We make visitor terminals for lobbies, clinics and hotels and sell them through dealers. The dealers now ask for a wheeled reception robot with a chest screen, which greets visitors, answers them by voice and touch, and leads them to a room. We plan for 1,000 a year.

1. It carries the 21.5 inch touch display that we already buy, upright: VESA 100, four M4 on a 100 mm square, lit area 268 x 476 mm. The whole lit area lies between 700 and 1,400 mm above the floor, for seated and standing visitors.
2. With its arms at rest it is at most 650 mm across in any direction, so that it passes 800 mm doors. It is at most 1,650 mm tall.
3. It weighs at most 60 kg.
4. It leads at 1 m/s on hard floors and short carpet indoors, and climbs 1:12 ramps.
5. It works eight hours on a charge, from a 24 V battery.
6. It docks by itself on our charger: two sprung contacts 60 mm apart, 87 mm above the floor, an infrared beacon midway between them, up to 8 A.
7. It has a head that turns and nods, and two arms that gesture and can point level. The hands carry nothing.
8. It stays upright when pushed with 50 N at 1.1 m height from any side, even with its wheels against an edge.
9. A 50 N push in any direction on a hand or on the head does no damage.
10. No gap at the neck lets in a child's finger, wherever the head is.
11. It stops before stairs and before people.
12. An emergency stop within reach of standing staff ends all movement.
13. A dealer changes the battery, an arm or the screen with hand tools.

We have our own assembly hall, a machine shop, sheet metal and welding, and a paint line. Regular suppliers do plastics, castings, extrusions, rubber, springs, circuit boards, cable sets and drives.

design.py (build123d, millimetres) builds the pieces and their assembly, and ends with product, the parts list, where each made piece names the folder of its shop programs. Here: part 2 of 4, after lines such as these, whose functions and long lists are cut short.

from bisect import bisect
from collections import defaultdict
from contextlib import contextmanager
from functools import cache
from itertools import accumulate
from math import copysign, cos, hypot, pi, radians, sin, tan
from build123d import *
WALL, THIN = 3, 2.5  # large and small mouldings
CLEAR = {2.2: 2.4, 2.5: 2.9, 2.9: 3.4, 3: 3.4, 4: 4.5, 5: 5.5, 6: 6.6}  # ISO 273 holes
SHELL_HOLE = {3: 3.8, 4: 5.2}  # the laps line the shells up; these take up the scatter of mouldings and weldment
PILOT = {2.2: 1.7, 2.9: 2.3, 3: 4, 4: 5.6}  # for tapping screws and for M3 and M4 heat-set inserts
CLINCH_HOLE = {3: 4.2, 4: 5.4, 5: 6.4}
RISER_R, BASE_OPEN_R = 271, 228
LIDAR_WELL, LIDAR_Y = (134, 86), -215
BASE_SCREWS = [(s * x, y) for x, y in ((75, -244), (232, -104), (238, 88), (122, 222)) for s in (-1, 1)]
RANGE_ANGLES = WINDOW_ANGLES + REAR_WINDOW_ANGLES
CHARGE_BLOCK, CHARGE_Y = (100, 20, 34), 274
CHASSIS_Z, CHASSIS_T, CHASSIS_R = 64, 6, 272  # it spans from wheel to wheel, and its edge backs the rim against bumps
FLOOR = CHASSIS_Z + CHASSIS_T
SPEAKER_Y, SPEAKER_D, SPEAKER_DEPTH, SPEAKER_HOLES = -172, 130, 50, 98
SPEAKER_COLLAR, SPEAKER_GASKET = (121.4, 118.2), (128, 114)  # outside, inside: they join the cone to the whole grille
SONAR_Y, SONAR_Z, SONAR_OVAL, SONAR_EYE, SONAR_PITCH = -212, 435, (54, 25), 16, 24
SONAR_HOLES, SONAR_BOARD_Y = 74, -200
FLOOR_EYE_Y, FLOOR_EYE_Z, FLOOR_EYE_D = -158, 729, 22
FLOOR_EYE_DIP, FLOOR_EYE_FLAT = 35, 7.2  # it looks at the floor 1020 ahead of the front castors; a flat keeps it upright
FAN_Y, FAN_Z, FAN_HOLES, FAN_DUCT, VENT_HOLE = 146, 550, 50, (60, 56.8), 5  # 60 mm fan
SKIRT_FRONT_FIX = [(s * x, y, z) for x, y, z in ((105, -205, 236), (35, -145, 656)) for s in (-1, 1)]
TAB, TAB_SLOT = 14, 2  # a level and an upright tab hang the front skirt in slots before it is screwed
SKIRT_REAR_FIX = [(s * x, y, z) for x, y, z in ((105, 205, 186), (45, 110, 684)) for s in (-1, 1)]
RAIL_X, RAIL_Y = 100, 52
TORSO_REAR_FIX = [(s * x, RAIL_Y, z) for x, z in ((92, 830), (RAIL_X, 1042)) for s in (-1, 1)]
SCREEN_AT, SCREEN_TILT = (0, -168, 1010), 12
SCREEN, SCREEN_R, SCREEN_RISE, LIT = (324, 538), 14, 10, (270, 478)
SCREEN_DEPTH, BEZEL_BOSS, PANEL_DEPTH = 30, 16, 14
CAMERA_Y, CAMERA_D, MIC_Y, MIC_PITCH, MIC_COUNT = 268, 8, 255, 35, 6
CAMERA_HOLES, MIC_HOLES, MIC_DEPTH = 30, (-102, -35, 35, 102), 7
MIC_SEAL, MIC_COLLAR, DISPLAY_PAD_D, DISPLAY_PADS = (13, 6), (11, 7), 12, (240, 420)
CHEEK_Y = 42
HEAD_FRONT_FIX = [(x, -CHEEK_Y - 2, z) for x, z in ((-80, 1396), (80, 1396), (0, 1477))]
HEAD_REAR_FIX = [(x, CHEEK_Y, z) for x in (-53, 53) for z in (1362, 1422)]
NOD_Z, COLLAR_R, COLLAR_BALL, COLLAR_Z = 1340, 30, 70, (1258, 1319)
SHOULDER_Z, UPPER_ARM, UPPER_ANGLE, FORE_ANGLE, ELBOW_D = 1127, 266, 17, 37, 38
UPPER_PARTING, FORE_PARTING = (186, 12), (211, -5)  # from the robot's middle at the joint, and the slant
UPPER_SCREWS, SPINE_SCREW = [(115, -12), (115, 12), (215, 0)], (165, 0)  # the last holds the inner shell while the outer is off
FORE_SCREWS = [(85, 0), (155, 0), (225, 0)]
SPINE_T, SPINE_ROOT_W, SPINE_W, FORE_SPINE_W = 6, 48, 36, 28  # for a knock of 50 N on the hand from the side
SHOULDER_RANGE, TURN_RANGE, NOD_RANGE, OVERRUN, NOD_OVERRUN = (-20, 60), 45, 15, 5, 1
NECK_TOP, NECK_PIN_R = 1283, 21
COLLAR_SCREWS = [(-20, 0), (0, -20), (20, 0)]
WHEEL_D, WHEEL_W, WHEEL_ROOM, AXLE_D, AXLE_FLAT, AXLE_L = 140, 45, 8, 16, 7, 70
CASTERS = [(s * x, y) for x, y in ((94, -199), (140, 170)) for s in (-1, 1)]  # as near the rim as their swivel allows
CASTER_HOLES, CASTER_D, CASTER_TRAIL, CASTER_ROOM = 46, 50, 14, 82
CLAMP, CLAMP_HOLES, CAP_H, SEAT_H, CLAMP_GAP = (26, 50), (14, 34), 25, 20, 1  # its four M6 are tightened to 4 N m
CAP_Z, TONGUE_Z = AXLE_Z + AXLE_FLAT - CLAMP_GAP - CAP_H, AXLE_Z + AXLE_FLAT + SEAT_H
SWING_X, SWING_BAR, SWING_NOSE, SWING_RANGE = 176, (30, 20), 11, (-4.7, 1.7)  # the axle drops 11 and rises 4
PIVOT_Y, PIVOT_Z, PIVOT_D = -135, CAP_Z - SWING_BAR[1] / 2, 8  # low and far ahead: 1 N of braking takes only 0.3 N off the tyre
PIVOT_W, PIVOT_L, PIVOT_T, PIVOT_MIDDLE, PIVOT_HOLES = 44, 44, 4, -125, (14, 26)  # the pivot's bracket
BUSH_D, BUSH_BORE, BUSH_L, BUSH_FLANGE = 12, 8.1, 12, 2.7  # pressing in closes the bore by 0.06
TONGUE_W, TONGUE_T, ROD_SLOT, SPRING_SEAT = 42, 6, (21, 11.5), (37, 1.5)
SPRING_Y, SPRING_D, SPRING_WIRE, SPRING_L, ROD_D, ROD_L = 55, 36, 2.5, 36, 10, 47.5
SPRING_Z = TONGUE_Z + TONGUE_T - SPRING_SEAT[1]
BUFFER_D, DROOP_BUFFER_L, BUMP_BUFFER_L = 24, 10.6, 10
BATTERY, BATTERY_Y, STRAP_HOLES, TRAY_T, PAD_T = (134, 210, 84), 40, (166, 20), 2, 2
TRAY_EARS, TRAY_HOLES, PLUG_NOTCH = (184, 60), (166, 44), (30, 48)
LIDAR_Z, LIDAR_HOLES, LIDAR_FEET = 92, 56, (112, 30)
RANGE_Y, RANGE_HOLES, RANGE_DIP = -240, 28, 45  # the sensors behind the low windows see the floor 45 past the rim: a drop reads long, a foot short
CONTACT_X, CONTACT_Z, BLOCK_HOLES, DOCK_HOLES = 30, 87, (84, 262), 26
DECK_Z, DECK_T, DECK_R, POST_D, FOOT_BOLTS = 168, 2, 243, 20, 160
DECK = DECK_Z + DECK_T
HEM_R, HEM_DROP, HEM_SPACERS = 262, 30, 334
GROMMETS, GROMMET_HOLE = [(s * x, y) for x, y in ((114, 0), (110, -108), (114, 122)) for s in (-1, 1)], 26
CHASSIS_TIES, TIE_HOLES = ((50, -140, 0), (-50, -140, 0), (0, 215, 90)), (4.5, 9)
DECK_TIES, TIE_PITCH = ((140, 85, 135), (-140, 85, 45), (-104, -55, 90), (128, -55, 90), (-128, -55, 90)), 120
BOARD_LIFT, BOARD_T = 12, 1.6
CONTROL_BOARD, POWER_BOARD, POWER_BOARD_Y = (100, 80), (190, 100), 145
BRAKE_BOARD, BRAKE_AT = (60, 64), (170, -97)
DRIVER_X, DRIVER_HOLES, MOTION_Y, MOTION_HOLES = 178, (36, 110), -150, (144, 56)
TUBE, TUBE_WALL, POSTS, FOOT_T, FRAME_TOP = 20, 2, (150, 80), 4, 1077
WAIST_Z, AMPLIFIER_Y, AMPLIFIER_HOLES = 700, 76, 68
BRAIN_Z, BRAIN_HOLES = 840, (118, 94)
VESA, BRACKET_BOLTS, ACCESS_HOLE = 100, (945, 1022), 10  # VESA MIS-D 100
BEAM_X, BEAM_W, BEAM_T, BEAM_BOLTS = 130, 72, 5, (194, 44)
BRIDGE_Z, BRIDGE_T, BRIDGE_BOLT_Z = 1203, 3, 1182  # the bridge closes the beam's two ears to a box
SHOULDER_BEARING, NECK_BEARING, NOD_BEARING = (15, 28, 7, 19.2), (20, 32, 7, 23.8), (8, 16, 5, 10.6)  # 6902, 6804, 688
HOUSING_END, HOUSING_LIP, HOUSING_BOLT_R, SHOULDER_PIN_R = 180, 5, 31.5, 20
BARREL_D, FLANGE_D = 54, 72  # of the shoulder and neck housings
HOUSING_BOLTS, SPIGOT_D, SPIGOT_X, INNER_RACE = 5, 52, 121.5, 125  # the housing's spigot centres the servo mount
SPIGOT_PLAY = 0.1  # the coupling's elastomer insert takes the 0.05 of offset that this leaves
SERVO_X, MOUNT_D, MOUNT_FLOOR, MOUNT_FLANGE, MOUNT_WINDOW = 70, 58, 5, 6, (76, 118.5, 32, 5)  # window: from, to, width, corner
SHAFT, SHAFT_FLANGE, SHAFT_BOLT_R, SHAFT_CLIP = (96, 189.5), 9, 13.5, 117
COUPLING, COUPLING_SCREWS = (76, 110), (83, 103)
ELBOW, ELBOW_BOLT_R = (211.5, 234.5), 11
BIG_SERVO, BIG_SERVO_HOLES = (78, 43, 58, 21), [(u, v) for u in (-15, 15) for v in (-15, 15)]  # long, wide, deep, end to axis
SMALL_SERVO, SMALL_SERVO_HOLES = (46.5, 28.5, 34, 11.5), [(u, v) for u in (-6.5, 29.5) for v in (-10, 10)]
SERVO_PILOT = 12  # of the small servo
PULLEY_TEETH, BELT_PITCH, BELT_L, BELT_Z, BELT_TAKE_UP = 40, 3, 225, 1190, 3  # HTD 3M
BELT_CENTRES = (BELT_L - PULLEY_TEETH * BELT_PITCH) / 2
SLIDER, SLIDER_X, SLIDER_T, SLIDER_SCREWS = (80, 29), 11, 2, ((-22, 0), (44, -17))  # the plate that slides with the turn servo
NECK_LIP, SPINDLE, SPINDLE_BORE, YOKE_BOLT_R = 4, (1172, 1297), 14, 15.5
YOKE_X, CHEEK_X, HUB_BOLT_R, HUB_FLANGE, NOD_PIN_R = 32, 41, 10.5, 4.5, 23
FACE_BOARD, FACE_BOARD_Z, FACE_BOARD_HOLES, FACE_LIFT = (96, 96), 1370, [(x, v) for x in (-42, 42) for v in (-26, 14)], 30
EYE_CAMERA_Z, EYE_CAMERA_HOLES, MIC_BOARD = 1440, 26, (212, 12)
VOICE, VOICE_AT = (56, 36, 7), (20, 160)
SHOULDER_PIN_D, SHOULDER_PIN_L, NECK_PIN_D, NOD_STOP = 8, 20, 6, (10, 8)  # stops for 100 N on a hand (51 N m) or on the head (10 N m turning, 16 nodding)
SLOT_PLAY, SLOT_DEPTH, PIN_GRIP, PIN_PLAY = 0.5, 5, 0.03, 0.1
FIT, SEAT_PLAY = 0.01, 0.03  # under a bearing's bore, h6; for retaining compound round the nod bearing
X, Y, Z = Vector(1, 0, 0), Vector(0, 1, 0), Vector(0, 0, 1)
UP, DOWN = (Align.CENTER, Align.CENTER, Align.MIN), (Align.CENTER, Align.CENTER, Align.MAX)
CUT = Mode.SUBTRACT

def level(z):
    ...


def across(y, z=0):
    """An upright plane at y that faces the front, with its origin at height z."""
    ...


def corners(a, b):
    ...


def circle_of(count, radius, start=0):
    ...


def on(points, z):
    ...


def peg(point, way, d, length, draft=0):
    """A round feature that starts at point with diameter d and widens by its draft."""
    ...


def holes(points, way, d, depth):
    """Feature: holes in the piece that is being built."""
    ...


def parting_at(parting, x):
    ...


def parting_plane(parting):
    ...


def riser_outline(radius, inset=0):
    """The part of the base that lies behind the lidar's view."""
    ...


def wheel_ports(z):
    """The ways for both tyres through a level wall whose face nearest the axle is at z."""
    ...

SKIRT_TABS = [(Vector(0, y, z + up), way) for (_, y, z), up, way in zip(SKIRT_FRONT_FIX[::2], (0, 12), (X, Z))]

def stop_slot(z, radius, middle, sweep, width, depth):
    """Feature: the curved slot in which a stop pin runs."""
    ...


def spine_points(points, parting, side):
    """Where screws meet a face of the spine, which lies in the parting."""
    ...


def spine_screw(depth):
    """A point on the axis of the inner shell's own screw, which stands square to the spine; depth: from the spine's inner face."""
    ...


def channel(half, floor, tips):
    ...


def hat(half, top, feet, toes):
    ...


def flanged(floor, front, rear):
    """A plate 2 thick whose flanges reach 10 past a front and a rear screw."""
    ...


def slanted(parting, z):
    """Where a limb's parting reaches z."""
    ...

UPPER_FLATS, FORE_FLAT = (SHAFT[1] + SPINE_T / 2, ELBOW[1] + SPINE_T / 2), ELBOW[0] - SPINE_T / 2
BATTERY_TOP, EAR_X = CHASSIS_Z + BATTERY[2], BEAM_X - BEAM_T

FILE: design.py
# Each sheet piece: the plane of its section, its middle line there, its thickness and its inner bend radius
SHEETS = {
    "chassis": (Plane.XZ, [(-300, FLOOR - CHASSIS_T / 2), (300, FLOOR - CHASSIS_T / 2)], CHASSIS_T, 0),
    "pivot_bracket": (Plane.XZ, channel((PIVOT_W - PIVOT_T) / 2, CHASSIS_Z - PIVOT_T / 2, PIVOT_Z - 11), PIVOT_T, PIVOT_T),
    "spring_tongue": (Plane.XZ, [(x, TONGUE_Z + TONGUE_T / 2) for x in (-50, 50)], TONGUE_T, 0),
    "battery_tray": (Plane.YZ, channel(BATTERY[1] / 2 + 2, CHASSIS_Z - 1, FLOOR + 14), TRAY_T, 2),
    "battery_strap": (Plane.XZ, hat(BATTERY[0] / 2 + 1.5, BATTERY_TOP + PAD_T + 1, FLOOR + 1, 92), 2, 2),
    "lidar_bracket": (Plane.XZ, hat(44, LIDAR_Z - 1, FLOOR + 1, 64), 2, 2),
    "deck": (Plane.YZ, flanged(DECK - 1, SKIRT_FRONT_FIX[0], SKIRT_REAR_FIX[0]), DECK_T, 2),
    "hem_ring": (Plane.XZ, [(x, DECK_Z - HEM_DROP - WALL / 2) for x in (-300, 300)], WALL, 0),
    "frame_foot": (Plane.XZ, [(x, DECK + FOOT_T / 2) for x in (-150, 150)], FOOT_T, 0),
    "frame_top": (Plane.XZ, [(x, FRAME_TOP - FOOT_T / 2) for x in (-150, 150)], FOOT_T, 0),
    "waist_plate": (Plane.YZ, flanged(WAIST_Z - 1, SKIRT_FRONT_FIX[2], SKIRT_REAR_FIX[2]), 2, 2),
    "shell_rail": (Plane.XZ, [(-150, 1), (150, 1)], 2, 0),
    "computer_plate": (Plane.XY, [(-150, RAIL_Y - 1), (150, RAIL_Y - 1)], 2, 0),
    "screen_bracket": (Plane.XZ, channel((POSTS[0] - TUBE) / 2 - 1, -SCREEN_DEPTH - 1, -152), 2, 2),
    "shoulder_beam": (Plane.XZ, channel(BEAM_X - BEAM_T / 2, FRAME_TOP + BEAM_T / 2, BRIDGE_BOLT_Z + 10), BEAM_T, BEAM_T),
    "neck_bridge": (Plane.XZ, channel(EAR_X - BRIDGE_T / 2, BRIDGE_Z - BRIDGE_T / 2, BRIDGE_BOLT_Z - 10), BRIDGE_T, BRIDGE_T),
    "servo_plate": (Plane.XZ, [(x, BRIDGE_Z + SLIDER_T / 2) for x in (-150, 150)], SLIDER_T, 0),
    "upper_arm_spine": (Plane.XZ, [(-30, UPPER_FLATS[0]), *(slanted(UPPER_PARTING, z) for z in UPPER_FLATS),
                                   (UPPER_ARM + 30, UPPER_FLATS[1])], SPINE_T, 9),
    "forearm_spine": (Plane.XZ, [(-30, FORE_FLAT), slanted(FORE_PARTING, FORE_FLAT), (234, parting_at(FORE_PARTING, 234))], SPINE_T, 9),
    "neck_yoke": (Plane.XZ, channel(YOKE_X + 1.5, SPINDLE[1] + 1.5, NOD_Z + 19), 3, 4),
    "head_cheek": (Plane.XY, [(x, y) for y, x in channel(CHEEK_Y - 1, CHEEK_X - 1, 61)], 2, 2),
    "face_plate": (Plane.XY, [(-150, -CHEEK_Y - 1), (150, -CHEEK_Y - 1)], 2, 0),
}


def folded(name, width=600):
    """Feature: the sheet of that name, bent along its middle line."""
    plane, line, thick, radius = SHEETS[name]
    points = [Vector(p) for p in line]
    normals = [Z.cross(b - a).normalized() for a, b in zip(points, points[1:])]
    mitres = [(a + b) / (1 + a.dot(b)) for a, b in zip([normals[0], *normals], [*normals, normals[-1]])]
    sides = {s: [p + m * (s * thick / 2) for p, m in zip(points, mitres)] for s in (1, -1)}
    with BuildSketch(plane) as profile:
        with BuildLine():
            for s, side in sides.items():
                radii = [radius + thick * (s * a.cross(b).Z < 0) for a, b in zip(normals, normals[1:])]
                FilletPolyline(side, radius=radii) if radii else Line(side)
            for end in (0, -1):
                Line(sides[1][end], sides[-1][end])
        make_face()
    extrude(profile.sketch, width / 2, both=True)


def trim():
    """Feature: cuts the sheet to the sketch just drawn."""
    extrude(amount=1600, both=True, mode=Mode.INTERSECT)


def shifted(points, x=0, y=0):
    return [(u + x, v + y) for u, v in points]


def both_sides(points):
    return [(s * x, y) for s in (-1, 1) for x, y in points]


CASTER_FIX = [p for x, y in CASTERS for p in shifted(corners(CASTER_HOLES, CASTER_HOLES), x, y)]
PIVOT_FIX = both_sides(shifted(corners(*PIVOT_HOLES), SWING_X, PIVOT_MIDDLE))
ROD_FIX = both_sides([(SWING_X, SPRING_Y)])
POST_FIX, HEM_FIX = corners(FOOT_BOLTS, FOOT_BOLTS), corners(HEM_SPACERS, HEM_SPACERS)
STRAP_FIX, LIDAR_FIX = shifted(corners(*STRAP_HOLES), y=BATTERY_Y), shifted(corners(*LIDAR_FEET), y=LIDAR_Y)
TRAY_FIX = shifted(corners(*TRAY_HOLES), y=BATTERY_Y)
RANGE_FIX = [tuple(Vector(p).rotate(Axis.Z, a))[:2] for a in RANGE_ANGLES for p in both_sides([(RANGE_HOLES / 2, RANGE_Y)])]
BLOCK_FIX = both_sides([(BLOCK_HOLES[0] / 2, BLOCK_HOLES[1])])
CONTROL_FIX = corners(CONTROL_BOARD[0] - 10, CONTROL_BOARD[1] - 10)
POWER_HOLES = [(k * (POWER_BOARD[0] / 2 - 5), s * (POWER_BOARD[1] / 2 - 5)) for k in (-1, 0, 1) for s in (-1, 1)]
BRAKE_HOLES = corners(BRAKE_BOARD[0] - 10, BRAKE_BOARD[1] - 10)
BOARD_FIX = CONTROL_FIX + shifted(POWER_HOLES, y=POWER_BOARD_Y) + both_sides(shifted(BRAKE_HOLES, *BRAKE_AT))
UNIT_FIX = both_sides(shifted(corners(*DRIVER_HOLES), DRIVER_X)) + shifted(corners(*MOTION_HOLES), y=MOTION_Y)
AMPLIFIER_FIX = both_sides([(AMPLIFIER_HOLES / 2, AMPLIFIER_Y)])
BRAIN_FIX = [(u, RAIL_Y, BRAIN_Z + v) for u, v in corners(*BRAIN_HOLES)]
FACE_FIX = [(x, -CHEEK_Y, z) for x, z in shifted(FACE_BOARD_HOLES, y=FACE_BOARD_Z) + both_sides([(EYE_CAMERA_HOLES / 2, EYE_CAMERA_Z)])]
HOUSING_FIX, SLIDER_FIX = circle_of(HOUSING_BOLTS, HOUSING_BOLT_R), shifted(SLIDER_SCREWS, y=BELT_CENTRES)
BRIDGE_FIX = {s: [(s * EAR_X, k * BEAM_BOLTS[1] / 2, BRIDGE_BOLT_Z) for k in (-1, 1)] for s in (-1, 1)}
SCREEN_PLANE = Plane(Pos(*SCREEN_AT) * Rot(90 - SCREEN_TILT, 0, 0))
ELBOW_AT = Z * SHOULDER_Z - Z.rotate(Axis.X, -UPPER_ANGLE) * UPPER_ARM


def limb_plane(side, angle, joint=Z * SHOULDER_Z):
    """The frame of a limb that hangs forward by angle."""
    return Plane(joint, x_dir=-Z.rotate(Axis.X, -angle), z_dir=X * side)


def housing_plane(side):
    """One of the housing's screws is at the top; its stop slot then ends 6 and 4 degrees beyond the arm's range."""
    return limb_plane(side, 180 / HOUSING_BOLTS)


def world(plane, points, z):
    return [plane.from_local_coords(p) for p in on(points, z)]


def tie_holes(ties):
    return [p for x, y, heading in ties for p in shifted(circle_of(2, TIE_HOLES[1] / 2, heading + 90), x, y)]


def tab_slot(point, way, length):
    """Feature: the slot in a flange for one of the front skirt's tabs."""
    with BuildSketch(Plane(point, x_dir=way, z_dir=Y)) as slot:
        Rectangle(length, TAB_SLOT)
    extrude(slot.sketch, 2, mode=CUT)


def make_chassis():
    with BuildPart() as plate:
        folded("chassis")
        with BuildSketch():
            Circle(CHASSIS_R)
            add(wheel_ports(FLOOR), mode=CUT)
            with Locations(both_sides([(SWING_X, 0)])):
                RectangleRounded(96, CLAMP[1] + 18, 8, mode=CUT)  # axle clamp and motor lead
            with Locations((0, BATTERY_Y)):  # the battery and its plug come out downward
                RectangleRounded(BATTERY[0] + 3, BATTERY[1] + 8, 3, mode=CUT)
                with Locations((-40, BATTERY[1] / 2)):
                    RectangleRounded(*PLUG_NOTCH, 6, mode=CUT)
            with Locations([Rot(0, 0, a) * Pos(0, RANGE_Y) for a in RANGE_ANGLES]):
                RectangleRounded(14, 10, 2, mode=CUT)  # sensor plugs
        trim()
        for points, d in ((BASE_SCREWS, SHELL_HOLE[4]), (BLOCK_FIX + LIDAR_FIX, CLEAR[4]), (POST_FIX, CLEAR[6]), (ROD_FIX, CLEAR[5]),
                          (CASTER_FIX + PIVOT_FIX, CLINCH_HOLE[5]), (STRAP_FIX + TRAY_FIX, 4), (RANGE_FIX, 3),
                          (tie_holes(CHASSIS_TIES), TIE_HOLES[0])):
            holes(on(points, FLOOR), -Z, d, CHASSIS_T)
    return plate.part


def make_pivot_bracket():
    with BuildPart() as bracket:
        folded("pivot_bracket", PIVOT_L)
        fillet(bracket.edges().filter_by(Axis.X).group_by(Axis.Z)[0], 6)
        holes([(-PIVOT_W / 2, PIVOT_Y - PIVOT_MIDDLE, PIVOT_Z)], X, PIVOT_D, PIVOT_W)
        holes(on(corners(*PIVOT_HOLES), CHASSIS_Z), -Z, CLEAR[5], PIVOT_T)
    return bracket.part


def make_spring_tongue():
    """It lies on the axle's clamp, seats the spring, and works between the two buffers."""
    with BuildPart() as plate:
        folded("spring_tongue")
        with BuildSketch() as outline:
            with Locations((0, SPRING_Y)):
                Circle(TONGUE_W / 2)
                Rectangle(TONGUE_W, SPRING_Y + CLAMP[1] / 2 + 2, align=(Align.CENTER, Align.MAX))
                SlotOverall(*ROD_SLOT, rotation=90, mode=CUT)
            fillet(outline.vertices().group_by(Axis.Y)[0], 3)
        trim()
        holes(on(corners(*CLAMP_HOLES), TONGUE_Z), Z, CLEAR[6], TONGUE_T)
        holes([(0, SPRING_Y, SPRING_Z)], Z, *SPRING_SEAT)
    return plate.part


def make_battery_tray():
    with BuildPart() as tray:
        folded("battery_tray")
        with BuildSketch():
            Rectangle(120, 300)
            RectangleRounded(*TRAY_EARS, 3)
        trim()
        holes(on(corners(*TRAY_HOLES), CHASSIS_Z), -Z, CLEAR[4], TRAY_T)
    return tray.part


def make_battery_strap():
    with BuildPart() as strap:
        folded("battery_strap", 36)
        holes(on(corners(*STRAP_HOLES), FLOOR), Z, CLEAR[4], 5)
    return strap.part


def make_battery_pad():
    with BuildPart() as pad:
        Box(120, 34, PAD_T + 1, align=UP)  # foam, squeezed by a third
    return pad.part


def make_lidar_bracket():
    with BuildPart() as bracket:
        folded("lidar_bracket", 70)
        holes(on(corners(*LIDAR_FEET), FLOOR), Z, CLINCH_HOLE[4], 2)
        holes(on(corners(LIDAR_HOLES, LIDAR_HOLES), LIDAR_Z), -Z, CLEAR[3], 2)
    return bracket.part


def make_deck():
    with BuildPart() as deck:
        folded("deck")
        with BuildSketch():
            Circle(DECK_R)
            Rectangle(2 * DECK_R, 392, mode=Mode.INTERSECT)
            Rectangle(236, 420)
        trim()
        for points, d in ((POST_FIX, CLEAR[6]), (HEM_FIX, CLEAR[4]), (GROMMETS, GROMMET_HOLE),
                          (BOARD_FIX, CLINCH_HOLE[3]), (UNIT_FIX, CLINCH_HOLE[4]), (tie_holes(DECK_TIES), TIE_HOLES[0])):
            holes(on(points, DECK), -Z, d, DECK_T)
        holes(SKIRT_FRONT_FIX[:2], Y, SHELL_HOLE[4], DECK_T)
        holes(SKIRT_REAR_FIX[:2], -Y, CLINCH_HOLE[4], DECK_T)
        tab_slot(*SKIRT_TABS[0], TAB + 0.6)
    return deck.part


def make_hem_ring():
    with BuildPart() as ring:
        folded("hem_ring")
        with BuildSketch():
            Circle(HEM_R)
            add(riser_outline(BASE_OPEN_R, 13) + wheel_ports(DECK_Z - HEM_DROP - WALL), mode=CUT)
            with Locations(HEM_FIX):
                Circle(CLEAR[4] / 2, mode=CUT)
        trim()
    return ring.part


def make_frame_foot():
    with BuildPart() as foot:
        folded("frame_foot")
        with BuildSketch():
            RectangleRounded(FOOT_BOLTS + 26, FOOT_BOLTS + 26, 10)
            RectangleRounded(CONTROL_BOARD[0] + 14, CONTROL_BOARD[1] + 30, 8, mode=CUT)
            with Locations(POST_FIX + corners(*POSTS)):  # bolts, and a vent under each tube
                Circle(CLEAR[6] / 2, mode=CUT)
        trim()
    return foot.part


def make_frame_top():
    with BuildPart() as top:
        folded("frame_top")
        with BuildSketch():
            RectangleRounded(214, 110, 16)
            RectangleRounded(100, 44, 12, mode=CUT)
            with Locations(corners(*BEAM_BOLTS)):
                Circle(CLINCH_HOLE[5] / 2, mode=CUT)
        trim()
    return top.part


def make_waist_plate():
    with BuildPart() as plate:
        folded("waist_plate")
        with BuildSketch():
            RectangleRounded(190, 120, 8)
            Rectangle(116, 320)
            RectangleRounded(112, 96, 14, mode=CUT)
            with Locations(corners(*POSTS)):
                Rectangle(TUBE + 0.3, TUBE + 0.3, mode=CUT)
        trim()
        holes(on(AMPLIFIER_FIX, WAIST_Z), -Z, CLINCH_HOLE[3], 2)
        holes(SKIRT_FRONT_FIX[2:], Y, SHELL_HOLE[4], 2)
        holes(SKIRT_REAR_FIX[2:], -Y, CLINCH_HOLE[4], 2)
        tab_slot(*SKIRT_TABS[1], TAB + 3)
    return plate.part


def make_shell_rail():
    with BuildPart() as rail:
        folded("shell_rail")
        with BuildSketch():
            RectangleRounded(2 * RAIL_X + 16, 18, 4)
            with Locations(both_sides([(RAIL_X, 0)])):
                Circle(CLINCH_HOLE[4] / 2, mode=CUT)
        trim()
    return rail.part

def make_computer_plate():
    with BuildPart() as plate:
        folded("computer_plate", 2000)
        with BuildSketch(across(0, BRAIN_Z)):
            RectangleRounded(POSTS[0] + 6, 110, 4)
            with Locations((0, TORSO_REAR_FIX[1][2] - BRAIN_Z)):
                RectangleRounded(2 * TORSO_REAR_FIX[1][0] + 16, 18, 4)
            RectangleRounded(90, 60, 10, mode=CUT)
        trim()
        holes(BRAIN_FIX, -Y, CLINCH_HOLE[3], 2)
        holes(TORSO_REAR_FIX[:2], -Y, CLINCH_HOLE[4], 2)
    return plate.part


def make_screen_bracket():
    with BuildPart() as bracket:
        folded("screen_bracket", VESA + 22)
        with BuildSketch(level(-SCREEN_DEPTH)):
            RectangleRounded(80, 76, 10)
        extrude(amount=-2, mode=CUT)
        holes(on(corners(VESA, VESA), -SCREEN_DEPTH), -Z, CLEAR[4], 2)
        holes([SCREEN_PLANE.to_local_coords(Vector(-100, -POSTS[1] / 2, z)) for z in BRACKET_BOLTS], X, CLINCH_HOLE[5], 200)
    return bracket.part


def make_shoulder_beam():
    with BuildPart() as beam:
        folded("shoulder_beam", BEAM_W)
        fillet(beam.edges().filter_by(Axis.X).group_by(Axis.Z)[-1], 10)
        holes([(-BEAM_X, 0, SHOULDER_Z)], X, SPIGOT_D + 0.4, 2 * BEAM_X)
        holes(world(housing_plane(1), HOUSING_FIX, -BEAM_X), X, CLEAR[4], 2 * BEAM_X)
        for s, points in BRIDGE_FIX.items():
            holes(points, X * s, CLEAR[5], BEAM_T)
        holes(on(corners(*BEAM_BOLTS), FRAME_TOP), Z, CLEAR[5], BEAM_T)
        with BuildSketch(level(FRAME_TOP)):
            RectangleRounded(100, 44, 12)
        extrude(amount=BEAM_T, mode=CUT)
    return beam.part


def make_neck_bridge():
    key_y = (BRIDGE_Z - SHOULDER_Z) * tan(radians(UPPER_ANGLE))  # a key reaches the couplings' set screws from above
    with BuildPart() as bridge:
        folded("neck_bridge")
        with BuildSketch():
            Rectangle(2 * BEAM_X, BEAM_W)
            with Locations((SLIDER_X, BEAM_W / 2)):
                RectangleRounded(SLIDER[0] + 10, 80, 8)
            with Locations((0, BELT_CENTRES)):  # room for the servo's shaft and screws as it slides
                for x, wide in ((-1.5, 18), (SMALL_SERVO_HOLES[-1][0], 8)):
                    with Locations((x, 0)):
                        RectangleRounded(wide, 28 + BELT_TAKE_UP, 3, mode=CUT)
        trim()
        for s, points in BRIDGE_FIX.items():
            holes(points, X * -s, CLINCH_HOLE[5], BRIDGE_T)
        for points, d in (([(0, 0)], NECK_BEARING[1] - 4), (circle_of(4, HOUSING_BOLT_R, 45) + SLIDER_FIX, CLINCH_HOLE[4]),
                          (both_sides([(COUPLING_SCREWS[1], key_y)]), ACCESS_HOLE)):
            holes(on(points, BRIDGE_Z), -Z, d, BRIDGE_T)
    return bridge.part


def make_servo_plate():
    """It slides to tension the belt, and two screws clamp it from above."""
    with BuildPart() as plate:
        folded("servo_plate")
        with BuildSketch():
            with Locations((SLIDER_X, 0)):
                RectangleRounded(*SLIDER, 3)
            with Locations(SLIDER_SCREWS[1]):
                RectangleRounded(14, 18, 3)
            with Locations(SLIDER_SCREWS):
                SlotCenterToCenter(BELT_TAKE_UP, CLEAR[4], rotation=90, mode=CUT)
            with Locations(SMALL_SERVO_HOLES):
                Circle(CLEAR[3] / 2, mode=CUT)
            Circle((SERVO_PILOT + SLOT_PLAY) / 2, mode=CUT)
        trim()
    return plate.part


UPPER_ELBOW_FIX = shifted(circle_of(3, ELBOW_BOLT_R), UPPER_ARM)
FORE_ELBOW_FIX = [p for side in (-1, 1) for p in circle_of(3, ELBOW_BOLT_R, side * (FORE_ANGLE - UPPER_ANGLE))]  # three for each arm


def spine_holes(points, parting):
    normal = parting_plane(parting).z_dir
    holes([p - normal * SPINE_T for p in spine_points(points, parting, 0)], normal, CLEAR[4], 2 * SPINE_T)


def make_upper_arm_spine():
    with BuildPart() as spine:
        folded("upper_arm_spine")
        with BuildSketch():
            SlotCenterPoint((UPPER_ARM / 2, 0), (UPPER_ARM, 0), SPINE_W)
            Circle(SPINE_ROOT_W / 2)
            half = [(0, -SPINE_ROOT_W / 2), (130, -SPINE_ROOT_W / 2), (200, -SPINE_W / 2)]
            Polygon(*half, *((x, -y) for x, y in reversed(half)), align=None)
            with Locations(circle_of(4, SHAFT_BOLT_R, 45) + UPPER_ELBOW_FIX):
                Circle(CLEAR[4] / 2, mode=CUT)
        trim()
        spine_holes(UPPER_SCREWS, UPPER_PARTING)
        holes([(SHOULDER_PIN_R, 0, SHAFT[1])], Z, SHOULDER_PIN_D + PIN_PLAY, SPINE_T)  # the stop pin clocks the arm on its shaft
        holes([spine_screw(-1)], parting_plane(UPPER_PARTING).z_dir, 3, SPINE_T + 2)
    return spine.part


def make_forearm_spine():
    with BuildPart() as spine:
        folded("forearm_spine")
        with BuildSketch():
            Circle(17)
            Rectangle(300, FORE_SPINE_W, align=(Align.MIN, Align.CENTER))
            with Locations(FORE_ELBOW_FIX):
                Circle(CLEAR[4] / 2, mode=CUT)
        trim()
        spine_holes(FORE_SCREWS, FORE_PARTING)
    return spine.part


def make_neck_yoke():
    with BuildPart() as yoke:
        folded("neck_yoke")
        with BuildSketch(Plane.YZ):
            low = SPINDLE[1] - 1
            Polygon((-18, low), (18, low), (18, low + 16), (36, NOD_Z - 15), (36, NOD_Z + 20), (-18, NOD_Z + 20), align=None)
        trim()
        fillet(yoke.edges().filter_by(Axis.X).group_by(Axis.Z)[-1], 5)
        holes([(0, 0, SPINDLE[1])], Z, SPINDLE_BORE + 3, 3)
        holes(on(circle_of(4, YOKE_BOLT_R, 45), SPINDLE[1]), Z, CLEAR[4], 3)
        holes([(YOKE_X, 0, NOD_Z)], X, SERVO_PILOT, 3)
        holes([(YOKE_X, u, NOD_Z + v) for u, v in SMALL_SERVO_HOLES], X, CLEAR[3], 3)
        holes([(-YOKE_X, 0, NOD_Z)], -X, NOD_BEARING[1] + SEAT_PLAY, 3)
        with BuildSketch(Plane((-YOKE_X, 0, NOD_Z), x_dir=Y, z_dir=-X)):  # the stop pin's slot
            SlotArc(Edge.make_circle(NOD_PIN_R, start_angle=-NOD_RANGE - NOD_OVERRUN, end_angle=NOD_RANGE + NOD_OVERRUN), NOD_STOP[0] + 2 * SLOT_PLAY)
        extrude(amount=3, dir=-X, mode=CUT)
    return yoke.part


# Each cheek has holes for the nod pin and, between them, for the coupling, whose screw heads swing between those of the servo
HUB_FIX = circle_of(3, HUB_BOLT_R, 30)
NOD_FACE = Plane((CHEEK_X, 0, NOD_Z), x_dir=-Z, z_dir=X)  # where the coupling's flange lies on its cheek, set screw up


def nod_plane(side):
    return Plane((0, 0, NOD_Z), x_dir=Z, z_dir=X * side)


def make_head_cheek():
    with BuildPart() as cheek:
        folded("head_cheek", 3000)
        with BuildSketch(Plane.YZ):
            half = [(14, NOD_Z - 18), (34, NOD_Z - 7), (34, NOD_Z + 12), (50, NOD_Z + 12), (50, NOD_Z + 92)]
            Polygon(*half, *((-y, z) for y, z in reversed(half)), align=None)
            with Locations((0, NOD_Z + 53)):
                RectangleRounded(54, 54, 10, mode=CUT)
        trim()
        holes([(0, 0, NOD_Z)], X, 10.2, CHEEK_X)
        holes(world(nod_plane(1), HUB_FIX, 0), X, CLINCH_HOLE[3], CHEEK_X)
        holes(world(NOD_FACE, HUB_FIX, 0), -X, CLEAR[3], CHEEK_X)
        holes([(0, -NOD_PIN_R, NOD_Z)], X, CLINCH_HOLE[5], CHEEK_X)
        holes(HEAD_REAR_FIX[2:], -Y, CLINCH_HOLE[3], 2 * CHEEK_Y)
    return cheek.part


def make_face_plate():
    with BuildPart() as plate:
        folded("face_plate", 3200)
        with BuildSketch(Plane.XZ) as outline:
            half = [(48, 1334), (85, 1384), (85, 1404), (10, 1484)]
            Polygon(*half, *((-x, z) for x, z in reversed(half)), align=None)
            fillet(outline.vertices(), 6)
            with Locations((0, FACE_BOARD_Z + 12)):
                RectangleRounded(64, 68, 10, mode=CUT)
            with Locations((0, EYE_CAMERA_Z)):
                RectangleRounded(14, 16, 3, mode=CUT)
        trim()
        holes(HEAD_FRONT_FIX + [(x, -y - 2, z) for x, y, z in HEAD_REAR_FIX], Y, CLEAR[3], 2)
        holes(FACE_FIX, -Y, CLINCH_HOLE[3], 2)
    return plate.part


# ---- Sawn and milled pieces ----

POST_ENDS = (DECK + FOOT_T, FRAME_TOP - FOOT_T)


def make_rear_post():
    with BuildPart() as post:
        with BuildSketch(level(POST_ENDS[0])):
            RectangleRounded(TUBE, TUBE, 2 * TUBE_WALL)
            RectangleRounded(TUBE - 2 * TUBE_WALL, TUBE - 2 * TUBE_WALL, TUBE_WALL, mode=CUT)
        extrude(amount=POST_ENDS[1] - POST_ENDS[0])
    return post.part


def make_front_post():
    with BuildPart() as post:
        add(make_rear_post())
        holes([(-TUBE / 2, 0, z) for z in BRACKET_BOLTS], X, CLEAR[5], TUBE)
        holes([(TUBE / 2, 0, z) for z in BRACKET_BOLTS], -X, ACCESS_HOLE, TUBE / 2)  # the screw's head passes the outer wall
    return post.part


SWING_ENDS = (PIVOT_Y - SWING_NOSE, CLAMP[1] / 2)


def make_swing_arm():
    """A flat bar under the chassis, from the pivot back to the axle's clamp."""
    with BuildPart() as arm:
        with BuildSketch(across(SWING_ENDS[1], PIVOT_Z)):
            Rectangle(*SWING_BAR)
        extrude(amount=SWING_ENDS[1] - SWING_ENDS[0])
        holes([(-SWING_BAR[0] / 2, PIVOT_Y, PIVOT_Z)], X, BUSH_D, SWING_BAR[0])
        holes(on(corners(*CLAMP_HOLES), CAP_Z), -Z, CLEAR[6], SWING_BAR[1])
    return arm.part


def make_axle_seat():
    """It bears on the flat of the motor's axle."""
    with BuildPart() as block:
        Box(*CLAMP, SEAT_H, align=UP)
        holes(on(corners(*CLAMP_HOLES), 0), Z, CLEAR[6], SEAT_H)
    return block.part


def make_axle_cap():
    """Its face stays short of the seat, so that the upper screws squeeze the axle; the lower ones hold it to the swing arm."""
    with BuildPart() as cap:
        with Locations((0, 0, AXLE_FLAT - CLAMP_GAP)):
            Box(*CLAMP, CAP_H, align=DOWN)
        with BuildSketch(Plane.YZ):
            SlotCenterPoint((0, AXLE_D), (0, 0), AXLE_D)
        extrude(amount=CLAMP[0], both=True, mode=CUT)
        holes(on(corners(*CLAMP_HOLES), AXLE_FLAT), -Z, 6, 30)
    return cap.part


def make_charging_block():
    with BuildPart() as block:
        with Locations((0, CHARGE_Y, FLOOR)):
            Box(*CHARGE_BLOCK, align=(Align.CENTER, Align.MAX, Align.MIN))
        holes([(s * CONTACT_X, CHARGE_Y, CONTACT_Z) for s in (-1, 1)], -Y, CLEAR[5], CHARGE_BLOCK[1])
        holes([(0, CHARGE_Y, CONTACT_Z)], -Y, 10, CHARGE_BLOCK[1])
        holes([(s * DOCK_HOLES / 2, CHARGE_Y - CHARGE_BLOCK[1], CONTACT_Z) for s in (-1, 1)], Y, PILOT[2.9], 9)
        tapped(on(BLOCK_FIX, FLOOR), Z, 4, 10)
    return block.part


# ---- Turned pieces: (diameter, from, to) along z, outside and inside ----

TAP_DRILL = {3: 2.5, 4: 3.3, 5: 4.2, 6: 5}
CAP_STEM, POST_L = SPRING_Z + SPRING_L - FLOOR - ROD_L, DECK_Z - FLOOR
OUTER_RACE, UPPER_RACE = HOUSING_END - HOUSING_LIP, NECK_TOP - NECK_LIP  # where the far bearings end
SHAFT_NECK, SPINDLE_NECK = SHAFT[1] - SHAFT_FLANGE, SPINDLE[1] - SHAFT_FLANGE
EDGE = 0.4  # lead-in at every end
TURNED = {
    "deck_post": ([(POST_D, 0, POST_L)], []),
    "spring_rod": ([(ROD_D, 0, ROD_L)], []),
    "spring_cap": ([(BUFFER_D, -CAP_STEM, -3), (SPRING_D - 2 * SPRING_WIRE - 0.6, -3, 0), (SPRING_D + 3, 0, 3)], [(CLEAR[5], -CAP_STEM, 3)]),
    "pivot_pin": ([(PIVOT_D - 0.05, -PIVOT_W - 4, 0), (12, 0, 3)], []),
    "pivot_bush": ([(BUSH_D + 0.06, -BUSH_L, 0), (16, 0, BUSH_FLANGE)], [(BUSH_BORE, -BUSH_L, BUSH_FLANGE)]),
    "charging_contact": ([(5, -CHARGE_BLOCK[1] - 12, 0), (20, 0, 4)], []),
    "shoulder_housing": ([(SPIGOT_D - SPIGOT_PLAY, SPIGOT_X, BEAM_X), (FLANGE_D, BEAM_X, BEAM_X + 5), (BARREL_D, BEAM_X + 5, HOUSING_END)],
                         [(SHOULDER_BEARING[1], SPIGOT_X, OUTER_RACE), (24, OUTER_RACE, HOUSING_END)]),
    "servo_mount": ([(MOUNT_D, SERVO_X, EAR_X - MOUNT_FLANGE), (FLANGE_D, EAR_X - MOUNT_FLANGE, EAR_X)],
                    [(16, SERVO_X, SERVO_X + MOUNT_FLOOR), (SPIGOT_D, SERVO_X + MOUNT_FLOOR, EAR_X)]),
    "shoulder_sleeve": ([(SHOULDER_BEARING[1] - 0.2, INNER_RACE + 7, OUTER_RACE - 7)], [(24, INNER_RACE + 7, OUTER_RACE - 7)]),
    "shoulder_inner_sleeve": ([(18.5, INNER_RACE + 7, OUTER_RACE - 7)], [(SHOULDER_BEARING[0] + 0.2, INNER_RACE + 7, OUTER_RACE - 7)]),
    "shoulder_shaft": ([(SHOULDER_BEARING[0] - FIT, SHAFT[0], OUTER_RACE), (18, OUTER_RACE, SHAFT_NECK), (BARREL_D, SHAFT_NECK, SHAFT[1])],
                       [(8, *SHAFT)]),
    "shoulder_spacer": ([(17.5, SHAFT_CLIP, INNER_RACE)], [(SHOULDER_BEARING[0] + 0.1, SHAFT_CLIP, INNER_RACE)]),
    "elbow_boss": ([(ELBOW_D, *ELBOW)], [(12, *ELBOW)]),
    "neck_housing": ([(FLANGE_D, BRIDGE_Z, BRIDGE_Z + 5), (BARREL_D, BRIDGE_Z + 5, NECK_TOP)],
                     [(NECK_BEARING[1], BRIDGE_Z, UPPER_RACE), (28, UPPER_RACE, NECK_TOP)]),
    "neck_sleeve": ([(NECK_BEARING[1] - 0.2, BRIDGE_Z + 7, UPPER_RACE - 7)], [(28, BRIDGE_Z + 7, UPPER_RACE - 7)]),
    "neck_inner_sleeve": ([(23.5, BRIDGE_Z + 7, UPPER_RACE - 7)], [(NECK_BEARING[0] + 0.2, BRIDGE_Z + 7, UPPER_RACE - 7)]),
    "neck_spindle": ([(NECK_BEARING[0] - FIT, SPINDLE[0], UPPER_RACE), (23, UPPER_RACE, SPINDLE_NECK), (BARREL_D, SPINDLE_NECK, SPINDLE[1])],
                     [(SPINDLE_BORE, *SPINDLE)]),
    "neck_spacer": ([(23.5, BELT_Z + 6, BRIDGE_Z)], [(NECK_BEARING[0] + 0.1, BELT_Z + 6, BRIDGE_Z)]),
    "nod_stop": ([(NOD_STOP[0], 0, NOD_STOP[1])], [(CLEAR[5], 0, NOD_STOP[1])]),
    "nod_pin": ([(NOD_BEARING[0] - FIT, YOKE_X - 1, YOKE_X + 5), (10, YOKE_X + 5, CHEEK_X), (29, CHEEK_X, CHEEK_X + HUB_FLANGE)], []),
}
PIN_GROOVE, SHAFT_GROOVE = (6, -PIVOT_W - 1.3, 0.8), (12, SHAFT_CLIP - 1.4, 1.5)  # DIN 6799: diameter, from, width
HOUSING_GROOVE, SPINDLE_GROOVE = (29.4, INNER_RACE - 1.3, 1.3), (19, BELT_Z - 14 - 1.3, 1.3)  # DIN 472 28 and DIN 471 20
SHAFT_FLAT, SPINDLE_FLAT = (6.5, 14), (9, 24.5)  # from the axis, length


def turned(name):
    """Feature: the stepped outline and bore of that name, revolved about z, with a chamfer at each end."""
    outside, inside = TURNED[name]
    steps = lambda rows: [(d / 2, z) for d, *ends in rows for z in ends]
    low, high = outside[0][1], outside[-1][2]
    with BuildSketch(Plane.XZ) as profile:
        Polygon(*steps(outside), *reversed(steps(inside or [(0, low, high)])), align=None)
        chamfer([v for v in profile.vertices() if v.X > 1 and min(v.Y - low, high - v.Y) < 0.01], EDGE)
    revolve(profile.sketch, Axis.Z)


def tapped(points, way, size, depth):
    """Feature: blind tapped holes, drilled 4 deeper."""
    holes(points, way, size, depth)
    holes(points, way, TAP_DRILL[size], depth + 4)


def ring(outer, inner, z, length, mode=Mode.ADD):
    add(peg((0, 0, z), Z, outer, length) - peg((0, 0, z), Z, inner, length), mode=mode)


def flat(x, z, length):
    """Feature: a flat on a shaft along z, at x from its axis."""
    add(Solid.make_box(10, 40, length, Plane((x if x > 0 else x - 10, -20, z))), mode=CUT)


def plain_turned(name):
    with BuildPart() as piece:
        turned(name)
    return piece.part


def make_deck_post():
    with BuildPart() as post:
        turned("deck_post")
        tapped([(0, 0, 0)], Z, 6, 15)
        tapped([(0, 0, POST_L)], -Z, 6, 15)
    return post.part


def make_spring_rod():
    with BuildPart() as rod:
        turned("spring_rod")
        tapped([(0, 0, 0)], Z, 5, 12)
        tapped([(0, 0, ROD_L)], -Z, 5, 12)
    return rod.part


def make_pivot_pin():
    with BuildPart() as pin:
        turned("pivot_pin")
        ring(20, *PIN_GROOVE, CUT)
    return pin.part


def make_shoulder_housing():
    with BuildPart() as housing:
        turned("shoulder_housing")
        disc(*HOUSING_GROOVE, CUT)
        holes(on(HOUSING_FIX, BEAM_X), Z, CLEAR[4], 5)
        stop_slot(HOUSING_END, SHOULDER_PIN_R, 0, SHOULDER_RANGE[1] - SHOULDER_RANGE[0] + 2 * OVERRUN, SHOULDER_PIN_D + SLOT_PLAY, SLOT_DEPTH)
    return housing.part


def make_servo_mount():
    """Its two bores put the servo's pilot in line with the housing's spigot; the window is for the set screws."""
    start, end, wide, corner = MOUNT_WINDOW
    with BuildPart() as mount:
        turned("servo_mount")
        with BuildSketch(Plane((0, 0, (start + end) / 2), x_dir=Z, z_dir=X)):
            RectangleRounded(end - start, wide, corner)
        extrude(amount=FLANGE_D, mode=CUT)
        holes(on(BIG_SERVO_HOLES, SERVO_X), Z, CLEAR[4], MOUNT_FLOOR)
        holes(on(HOUSING_FIX, EAR_X), -Z, 4, MOUNT_FLANGE)
    return mount.part


def make_shoulder_shaft():
    with BuildPart() as shaft:
        turned("shoulder_shaft")
        ring(20, *SHAFT_GROOVE, CUT)
        flat(-SHAFT_FLAT[0], SHAFT[0], SHAFT_FLAT[1])
        holes(on(circle_of(4, SHAFT_BOLT_R, 45), SHAFT[1]), -Z, 4, SHAFT_FLANGE)
        holes([(SHOULDER_PIN_R, 0, SHAFT[1])], -Z, SHOULDER_PIN_D - PIN_GRIP, SHAFT_FLANGE)
    return shaft.part


def make_elbow_boss():
    with BuildPart() as boss:
        turned("elbow_boss")
        for z, way in zip(ELBOW, (Z, -Z)):
            tapped(on(circle_of(3, ELBOW_BOLT_R), z), way, 4, 10)
    return boss.part


def make_neck_housing():
    with BuildPart() as housing:
        turned("neck_housing")
        holes(on(circle_of(4, HOUSING_BOLT_R, 45), BRIDGE_Z), Z, CLEAR[4], 5)
        tapped(on(COLLAR_SCREWS, NECK_TOP), -Z, 3, 7)
        stop_slot(NECK_TOP, NECK_PIN_R, 90, 2 * (TURN_RANGE + OVERRUN), NECK_PIN_D + SLOT_PLAY, SLOT_DEPTH)
    return housing.part


def make_neck_spindle():
    with BuildPart() as spindle:
        turned("neck_spindle")
        ring(30, *SPINDLE_GROOVE, CUT)
        flat(-SPINDLE_FLAT[0], SPINDLE[0], SPINDLE_FLAT[1])
        holes(on(circle_of(4, YOKE_BOLT_R, 45), SPINDLE[1]), -Z, 4, SHAFT_FLANGE)
        holes([(NECK_PIN_R, 0, SPINDLE[1])], -Z, NECK_PIN_D - PIN_GRIP, SHAFT_FLANGE)
    return spindle.part


def make_spring_cap():
    return plain_turned("spring_cap")


def make_pivot_bush():
    return plain_turned("pivot_bush")


def make_shoulder_sleeve():
    return plain_turned("shoulder_sleeve")


def make_shoulder_spacer():
    return plain_turned("shoulder_spacer")


def make_neck_sleeve():
    return plain_turned("neck_sleeve")


def make_neck_inner_sleeve():
    return plain_turned("neck_inner_sleeve")


def make_shoulder_inner_sleeve():
    return plain_turned("shoulder_inner_sleeve")


def make_neck_spacer():
    return plain_turned("neck_spacer")


def make_nod_stop():
    return plain_turned("nod_stop")


def make_nod_pin():
    with BuildPart() as pin:
        turned("nod_pin")
        holes(on(HUB_FIX, CHEEK_X), Z, CLEAR[3], HUB_FLANGE)
    return pin.part


def make_charging_contact():
    return plain_turned("charging_contact")


def make_droop_buffer():
    with BuildPart() as buffer:
        ring(BUFFER_D, ROD_D - 0.2, 0, DROOP_BUFFER_L)
    return buffer.part


def make_bump_buffer():
    with BuildPart() as buffer:
        ring(BUFFER_D, ROD_D - 0.2, 0, BUMP_BUFFER_L)
    return buffer.part


def make_display_pad():
    with BuildPart() as pad:
        Cylinder(DISPLAY_PAD_D / 2, PAD_T + 1, align=UP)  # foam, squeezed by a third
    return pad.part


def make_microphone_seal():
    with BuildPart() as seal:
        ring(*MIC_SEAL, 0, PAD_T + 1)  # foam round each microphone, squeezed by a third between board and bezel
    return seal.part


def make_speaker_gasket():
    with BuildPart() as gasket:
        ring(*SPEAKER_GASKET, 0, PAD_T + 1)  # foam, squeezed by a third between the speaker's flange and the skirt's collar
    return gasket.part


def make_wheel_spring():
    with BuildPart() as spring:
        ring(SPRING_D, SPRING_D - 2 * SPRING_WIRE, 0, SPRING_L)
    return spring.part


# ---- Bare circuit boards ----


def bare_board(size, points, d):
    with BuildPart() as board:
        with BuildSketch():
            RectangleRounded(*size, 2)
            with Locations(points):
                Circle(d / 2, mode=CUT)
        extrude(amount=BOARD_T)
    return board.part


def make_power_board():
    return bare_board(POWER_BOARD, POWER_HOLES, 3.2)


def make_control_board():
    return bare_board(CONTROL_BOARD, CONTROL_FIX, 3.2)


def make_brake_board():
    return bare_board(BRAKE_BOARD, BRAKE_HOLES, 3.2)


def make_face_board():
    return bare_board(FACE_BOARD, FACE_BOARD_HOLES, 3.2)


def make_microphone_strip():
    return bare_board(MIC_BOARD, [(x, 0) for x in MIC_HOLES], 2.4)


# ---- Bought units, by their outside ----

PLUGS = {"XT60": (16, 8.6, 8), "XT30": (10.6, 5.6, 6), "MR30": (12, 6, 6), "USB-A": (13, 5.5, 12), "USB-C": (9, 3.5, 7),
         "RJ45": (12.5, 11, 13), "HDMI": (15, 6, 9)}
JST = {"GH": (1.25, 4.4, 3), "PH": (2, 4.8, 4.5), "XH": (2.5, 6, 5), "VH": (3.96, 8.8, 7)}

# Each unit's sockets: plug, middle of the mouth, way out, way along the pins
SOCKETS = {
    "Battery": {"out": ("XT60", (-40, BATTERY[1] / 2, 45), Y, X)},
    "Lidar": {"data": ("JST GH 4", (-15, 38, 6), Y, X)},
    "Range sensor": {"out": ("JST PH 3", (0, 0, 0), Z, X)},
    "Docking receiver": {"out": ("JST PH 3", (0, 0, 10), Z, X)},
    "Wheel driver": {"phases": ("MR30", (0, -34, 28), Z, X), "sensors": ("JST PH 7", (0, -14, 28), Z, X),
                     "bus": ("JST XH 5", (0, 14, 28), Z, X), "power": ("XT30", (0, 36, 28), Z, X)},
    "Motion computer": {"lidar": ("JST GH 4", (-50, 28, 36), Z, X), "power": ("JST VH 2", (-25, 28, 36), Z, X),
                        "serial": ("JST PH 3", (5, 28, 36), Z, X), "net": ("RJ45", (42, 28, 36), Z, X)},
    "Interaction computer": {"video": ("HDMI", (0, 40, 10), Y, X), "touch": ("USB-A", (-28, 40, 10), Y, X),
                             "face": ("JST PH 4", (24, 40, 20), Y, X), "camera": ("JST GH 4", (42, 40, 20), Y, X),
                             "net": ("RJ45", (22, -40, 14), -Y, X), "sound": ("JST PH 3", (0, -40, 22), -Y, X),
                             "power": ("JST VH 2", (-22, -40, 14), -Y, X)},
    "Amplifier": {"power": ("JST VH 2", (20, 4, 16), Z, X), "in": ("JST PH 3", (0, 8, 16), Z, X), "out": ("JST PH 2", (-14, -8, 16), Z, X)},
    "Touch display": {"video": ("HDMI", (0, -10, -SCREEN_DEPTH), -Z, X), "touch": ("USB-C", (26, -10, -SCREEN_DEPTH), -Z, X),
                      "power": ("JST VH 2", (-28, -10, -SCREEN_DEPTH), -Z, X), "camera": ("JST GH 4", (-30, 60, -21), Y, X),
                      "voice": ("JST GH 4", (20, 60, -21), Y, X)},
    "Voice processor": {"microphones": ("JST GH 7", (0, VOICE[1] / 2, -VOICE[2] / 2), Y, X),
                        "out": ("JST GH 4", (0, -VOICE[1] / 2, -VOICE[2] / 2), -Y, X)},
    "Screen camera": {"out": ("JST GH 4", (0, 0, -7), -Z, X)},
    "Face camera": {"out": ("JST GH 4", (0, 0, -5), -Z, X)},
    "Sonar": {"out": ("JST PH 4", (0, 0, 8), Z, X)},
    "Floor sensor": {"out": ("JST PH 4", (0, 0, -22), -Z, X)},
    "Speaker": {"in": ("JST PH 2", (0, 0, SPEAKER_DEPTH), Z, X)},
    "Power button": {"out": ("JST PH 2", (0, 0, -24), -Z, X)},
    "Stop button body": {"out": ("JST XH 4", (0, 0, -26), -Z, X)},
    "Shoulder servo": {"in": ("JST XH 4", (57, 0, -14), X, Y), "on": ("JST XH 4", (57, 0, -34), X, Y)},
    "Neck servo": {"in": ("JST XH 4", (35, 0, -12), X, Y), "on": ("JST XH 4", (35, 0, -24), X, Y)},
}


def sockets(unit):
    """Feature: the mouths of the unit's sockets."""
    for plug, point, out, row in SOCKETS[unit].values():
        if plug in PLUGS:
            wide, high, deep = PLUGS[plug]
        else:
            pitch, high, deep = JST[plug.split()[1]]
            wide = pitch * (int(plug.split()[2]) + 1) + 0.4
        mouth = Plane(point, x_dir=row, z_dir=-out)
        add(mouth * Solid.make_box(wide, high, deep, Plane((-wide / 2, -high / 2, 0))), mode=CUT)
        add(mouth * Solid.make_box(wide - 4, 0.8, deep, Plane((2 - wide / 2, -0.4, 1))))  # the row of contacts


def slab(wide, high, radius, z, thick, y=0, mode=Mode.ADD):
    """Feature: a block with round corners, from z up."""
    with BuildSketch(level(z)) as outline, Locations((0, y)):
        RectangleRounded(wide, high, radius)
    extrude(outline.sketch, thick, mode=mode)


def disc(d, z, length, mode=Mode.ADD):
    add(peg((0, 0, z), Z, d, length), mode=mode)


def hexagon(flats, z, length, mode=Mode.ADD):
    with BuildSketch(level(z)) as outline:
        RegularPolygon(flats / 2, 6, major_radius=False)
    extrude(outline.sketch, length, mode=mode)


def make_hub_motor_stator():
    with BuildPart() as stator:
        disc(AXLE_D, -AXLE_L, AXLE_L + 18)
        disc(102, -13, 26)
        holes(on(circle_of(6, 28), -13), Z, 20, 26)
        flat(AXLE_FLAT, -AXLE_L, 38)
        disc(8, -AXLE_L, 3, CUT)
    return stator.part


def make_hub_motor_rotor():
    with BuildPart() as rotor:
        disc(116, -21, 42)
        disc(40, -25, 48)
        disc(103, -13.2, 26.4, CUT)
        disc(AXLE_D + 0.1, -25, 43.2, CUT)
    return rotor.part


def make_tyre():
    with BuildPart() as tyre:
        disc(WHEEL_D, -WHEEL_W / 2, WHEEL_W)
        fillet(tyre.edges().filter_by(GeomType.CIRCLE), 8)
        disc(116, -WHEEL_W / 2, WHEEL_W, CUT)
    return tyre.part


def make_caster_plate():
    with BuildPart() as plate:
        slab(60, 60, 6, CHASSIS_Z - 2.5, 2.5)
        for d, down, length in ((38, 8, 6), (10, 12, 4), (16, 13.5, 2.4)):
            disc(d, CHASSIS_Z - down, length)
        holes(on(corners(CASTER_HOLES, CASTER_HOLES), CHASSIS_Z), -Z, CLEAR[5], 3)
    return plate.part


def make_caster_fork():
    with BuildPart() as fork:
        with BuildSketch(Plane.YZ):
            Polygon((-14, CHASSIS_Z - 10), (CASTER_TRAIL - 6, 19), (CASTER_TRAIL + 7, 19), (CASTER_TRAIL + 7, 32), (14, CHASSIS_Z - 10), align=None)
        extrude(amount=13, both=True)
        Box(20.4, 100, 120, mode=CUT)
        ring(40, 10.1, CHASSIS_Z - 11, 2.95)
        add(peg((-14.5, CASTER_TRAIL, CASTER_D / 2), X, 6, 29))
    return fork.part


def make_caster_wheel():
    with BuildPart() as wheel:
        disc(CASTER_D, -10, 20)
        fillet(wheel.edges().filter_by(GeomType.CIRCLE), 5)
        disc(6.1, -10, 20, CUT)
    return wheel.part


def make_battery():
    with BuildPart() as battery:
        Box(*BATTERY, align=UP)
        fillet(battery.edges(), 4)
        sockets("Battery")
    return battery.part


def make_lidar():
    with BuildPart() as lidar:
        slab(76, 76, 12, 0, 18)
        disc(72, 18, 21)
        fillet(lidar.edges().group_by(Axis.Z)[-1], 3)
        holes(on(corners(LIDAR_HOLES, LIDAR_HOLES), 0), Z, 3, 6)
        sockets("Lidar")
    return lidar.part

def make_range_sensor():
    with BuildPart() as sensor:
        slab(RANGE_HOLES + 8, 9, 3, -2, 2)
        slab(20, 28, 1, -8, 8, -9)
        with Locations((0, -25, -5.4)):  # the beam leaves this head through the middle of its window
            Box(18, 4, 8, rotation=(RANGE_DIP, 0, 0))
        holes([(s * RANGE_HOLES / 2, 0, 0) for s in (-1, 1)], -Z, CLEAR[3], 2)
        sockets("Range sensor")
    return sensor.part


def boxed(unit, size, ears, fix, screw, fins=0):
    """An electronic unit in its case, on a flange 2 thick."""
    with BuildPart() as case:
        slab(*ears, 3, 0, 2)
        slab(size[0], size[1], 2, 0, size[2])
        holes(on(fix, 0), Z, CLEAR[screw], 2)
        if fins:
            with Locations((0, -12, size[2])), GridLocations(8, 0, fins, 1):
                Box(4, size[1] - 32, 6, align=DOWN, mode=CUT)
        sockets(unit)
    return case.part


def make_wheel_driver():
    return boxed("Wheel driver", (52, 98, 28), (52, 120), corners(*DRIVER_HOLES), 4)


def make_motion_computer():
    return boxed("Motion computer", (130, 80, 36), (156, 72), corners(*MOTION_HOLES), 4, 15)


def make_interaction_computer():
    with BuildPart() as computer:
        add(boxed("Interaction computer", (126, 80, 30), (128, 101), corners(*BRAIN_HOLES), 3, 14))
        holes([(s * 55, 40, 20) for s in (-1, 1)], -Y, 6, 6)
    return computer.part


def make_aerial():
    with BuildPart() as aerial:
        disc(6, -5, 5)
        add(peg((0, 0, 0), Z, 9, 80, -0.8))
        fillet(aerial.edges().group_by(Axis.Z)[-1], 2)
    return aerial.part


def make_amplifier():
    return boxed("Amplifier", (58, 36, 16), (78, 14), shifted(AMPLIFIER_FIX, y=-AMPLIFIER_Y), 3)


def make_docking_receiver():
    with BuildPart() as receiver:
        add(boxed("Docking receiver", (18, 18, 10), (34, 12), both_sides([(DOCK_HOLES / 2, 0)]), 3))
        disc(9.6, -CHARGE_BLOCK[1], CHARGE_BLOCK[1])
    return receiver.part


def make_touch_display():
    with BuildPart() as display:
        slab(LIT[0] - 0.4, LIT[1] - 0.4, 0.5, -WALL, WALL - 0.2)
        slab(290, 494, 2, -PANEL_DEPTH, PANEL_DEPTH - WALL)
        slab(120, 120, 4, -SCREEN_DEPTH, SCREEN_DEPTH - PANEL_DEPTH)
        holes(on(corners(VESA, VESA), -SCREEN_DEPTH), Z, 4, 10)
        sockets("Touch display")
    return display.part


def make_voice_processor():
    with BuildPart() as processor:
        slab(VOICE[0], VOICE[1], 2, -VOICE[2], VOICE[2])
        sockets("Voice processor")
    return processor.part


def make_screen_camera():
    with BuildPart() as camera:
        slab(CAMERA_HOLES + 7, 10, 1, -BOARD_T, BOARD_T)
        slab(12, 9, 1, -7, 6)
        disc(CAMERA_D, 0, MIC_DEPTH + 0.6)
        holes([(s * CAMERA_HOLES / 2, 0, 0) for s in (-1, 1)], -Z, CLEAR[2.2], 2)
        sockets("Screen camera")
    return camera.part


def make_face_camera():
    with BuildPart() as camera:
        slab(EYE_CAMERA_HOLES + 8, 24, 2, 0, BOARD_T)
        slab(10, 7, 1, -5, 5)
        disc(14, 0, 26)
        disc(CAMERA_D, 0, 34)
        holes([(s * EYE_CAMERA_HOLES / 2, 0, 0) for s in (-1, 1)], Z, 3.2, 2)
        sockets("Face camera")
    return camera.part


def make_sonar():
    with BuildPart() as sonar:
        add(boxed("Sonar", (44, 20, 8), (SONAR_HOLES + 9, 22), both_sides([(SONAR_HOLES / 2, 0)]), 3))
        eyes = both_sides([(SONAR_PITCH / 2, 0)])
        add([peg(p, -Z, SONAR_EYE, 14) for p in on(eyes, 0)])
        holes(on(eyes, -14), Z, SONAR_EYE - 3, 2)
    return sonar.part


def panel_unit(unit, head, high, thread, length):
    """A round unit whose head lies on the panel at z = 0."""
    with BuildPart() as piece:
        disc(head, 0, high)
        fillet(piece.edges().group_by(Axis.Z)[-1], high / 3)
        disc(thread, -length, length)
        ring(head * 0.68, head * 0.6, high - 1, 1, CUT)
        sockets(unit)
    return piece.part


def make_floor_sensor():
    ball = Vector(0, 0, 5.5)
    gaze = Z.rotate(Axis.X, FLOOR_EYE_DIP)
    with BuildPart() as sensor:
        add(panel_unit("Floor sensor", FLOOR_EYE_D, 8, 16, 22))
        with Locations(ball):
            Sphere(6.5)
        holes([ball + gaze * 5.5], gaze, 4, 2)  # its window
        with Locations((0, FLOOR_EYE_FLAT, 0)):
            Box(16, 2, 22, align=(Align.CENTER, Align.MIN, Align.MAX), mode=CUT)
    return sensor.part


def make_power_button():
    return panel_unit("Power button", 19, 3, 16, 24)


def make_stop_button_body():
    return panel_unit("Stop button body", 44, 3, 22, 26)


def make_stop_button_head():
    with BuildPart() as head:
        disc(40, 12, 12)
        fillet(head.edges().group_by(Axis.Z)[-1], 7)
        disc(22, 3, 9)
    return head.part


def make_speaker():
    with BuildPart() as speaker:
        disc(SPEAKER_D, 0, 3)
        add([peg(p, Z, 14, 3) for p in on(corners(SPEAKER_HOLES, SPEAKER_HOLES), 0)])
        add(peg((0, 0, 3), Z, 118, 30, -42))
        disc(70, 33, SPEAKER_DEPTH - 33)
        add(peg((0, 0, 0), Z, SPEAKER_GASKET[1], 28, -52), mode=CUT)
        holes(on(corners(SPEAKER_HOLES, SPEAKER_HOLES), 0), Z, CLEAR[3], 3)
        sockets("Speaker")
    return speaker.part


def make_fan():
    with BuildPart() as fan:
        slab(60, 60, 4, 0, 3)
        disc(59.6, 3, 12)
        disc(56, 0, 15, CUT)
        disc(24, 0, 15)
        with Locations((0, 0, 7.5)), PolarLocations(20, 7):
            Box(17.5, 12, 1.2, rotation=(40, 0, 0))
        holes(on(corners(FAN_HOLES, FAN_HOLES), 0), Z, CLEAR[3], 3)
    return fan.part


def servo_case(unit, size, fix, screw, shaft):
    """The output's face is z = 0; the case reaches along +x."""
    long, wide, deep, nose = size
    with BuildPart() as case:
        with Locations((long / 2 - nose, 0, 0)):
            Box(long, wide, deep, align=DOWN)
        fillet(case.edges().filter_by(Axis.Z), 3)
        disc(2 * shaft - 0.05, 0, 2.5)  # pilot
        disc(shaft + 0.1, -8, 11, CUT)
        disc(2 * shaft + 0.2, -12.1, 4.2, CUT)
        holes(on(fix, 0), -Z, screw, 8)
        sockets(unit)
    return case.part


def servo_output(shaft, length):
    with BuildPart() as output:
        disc(2 * shaft, -12, 4)
        disc(shaft - 0.02, -8, length + 8)
        flat(0.5 - shaft / 2, 5, length)
    return output.part


def make_shoulder_servo():
    return servo_case("Shoulder servo", BIG_SERVO, BIG_SERVO_HOLES, 4, 8)


def make_shoulder_servo_output():
    return servo_output(8, 24)


def make_neck_servo():
    return servo_case("Neck servo", SMALL_SERVO, SMALL_SERVO_HOLES, 3, 6)


def make_neck_servo_output():
    return servo_output(6, 28)
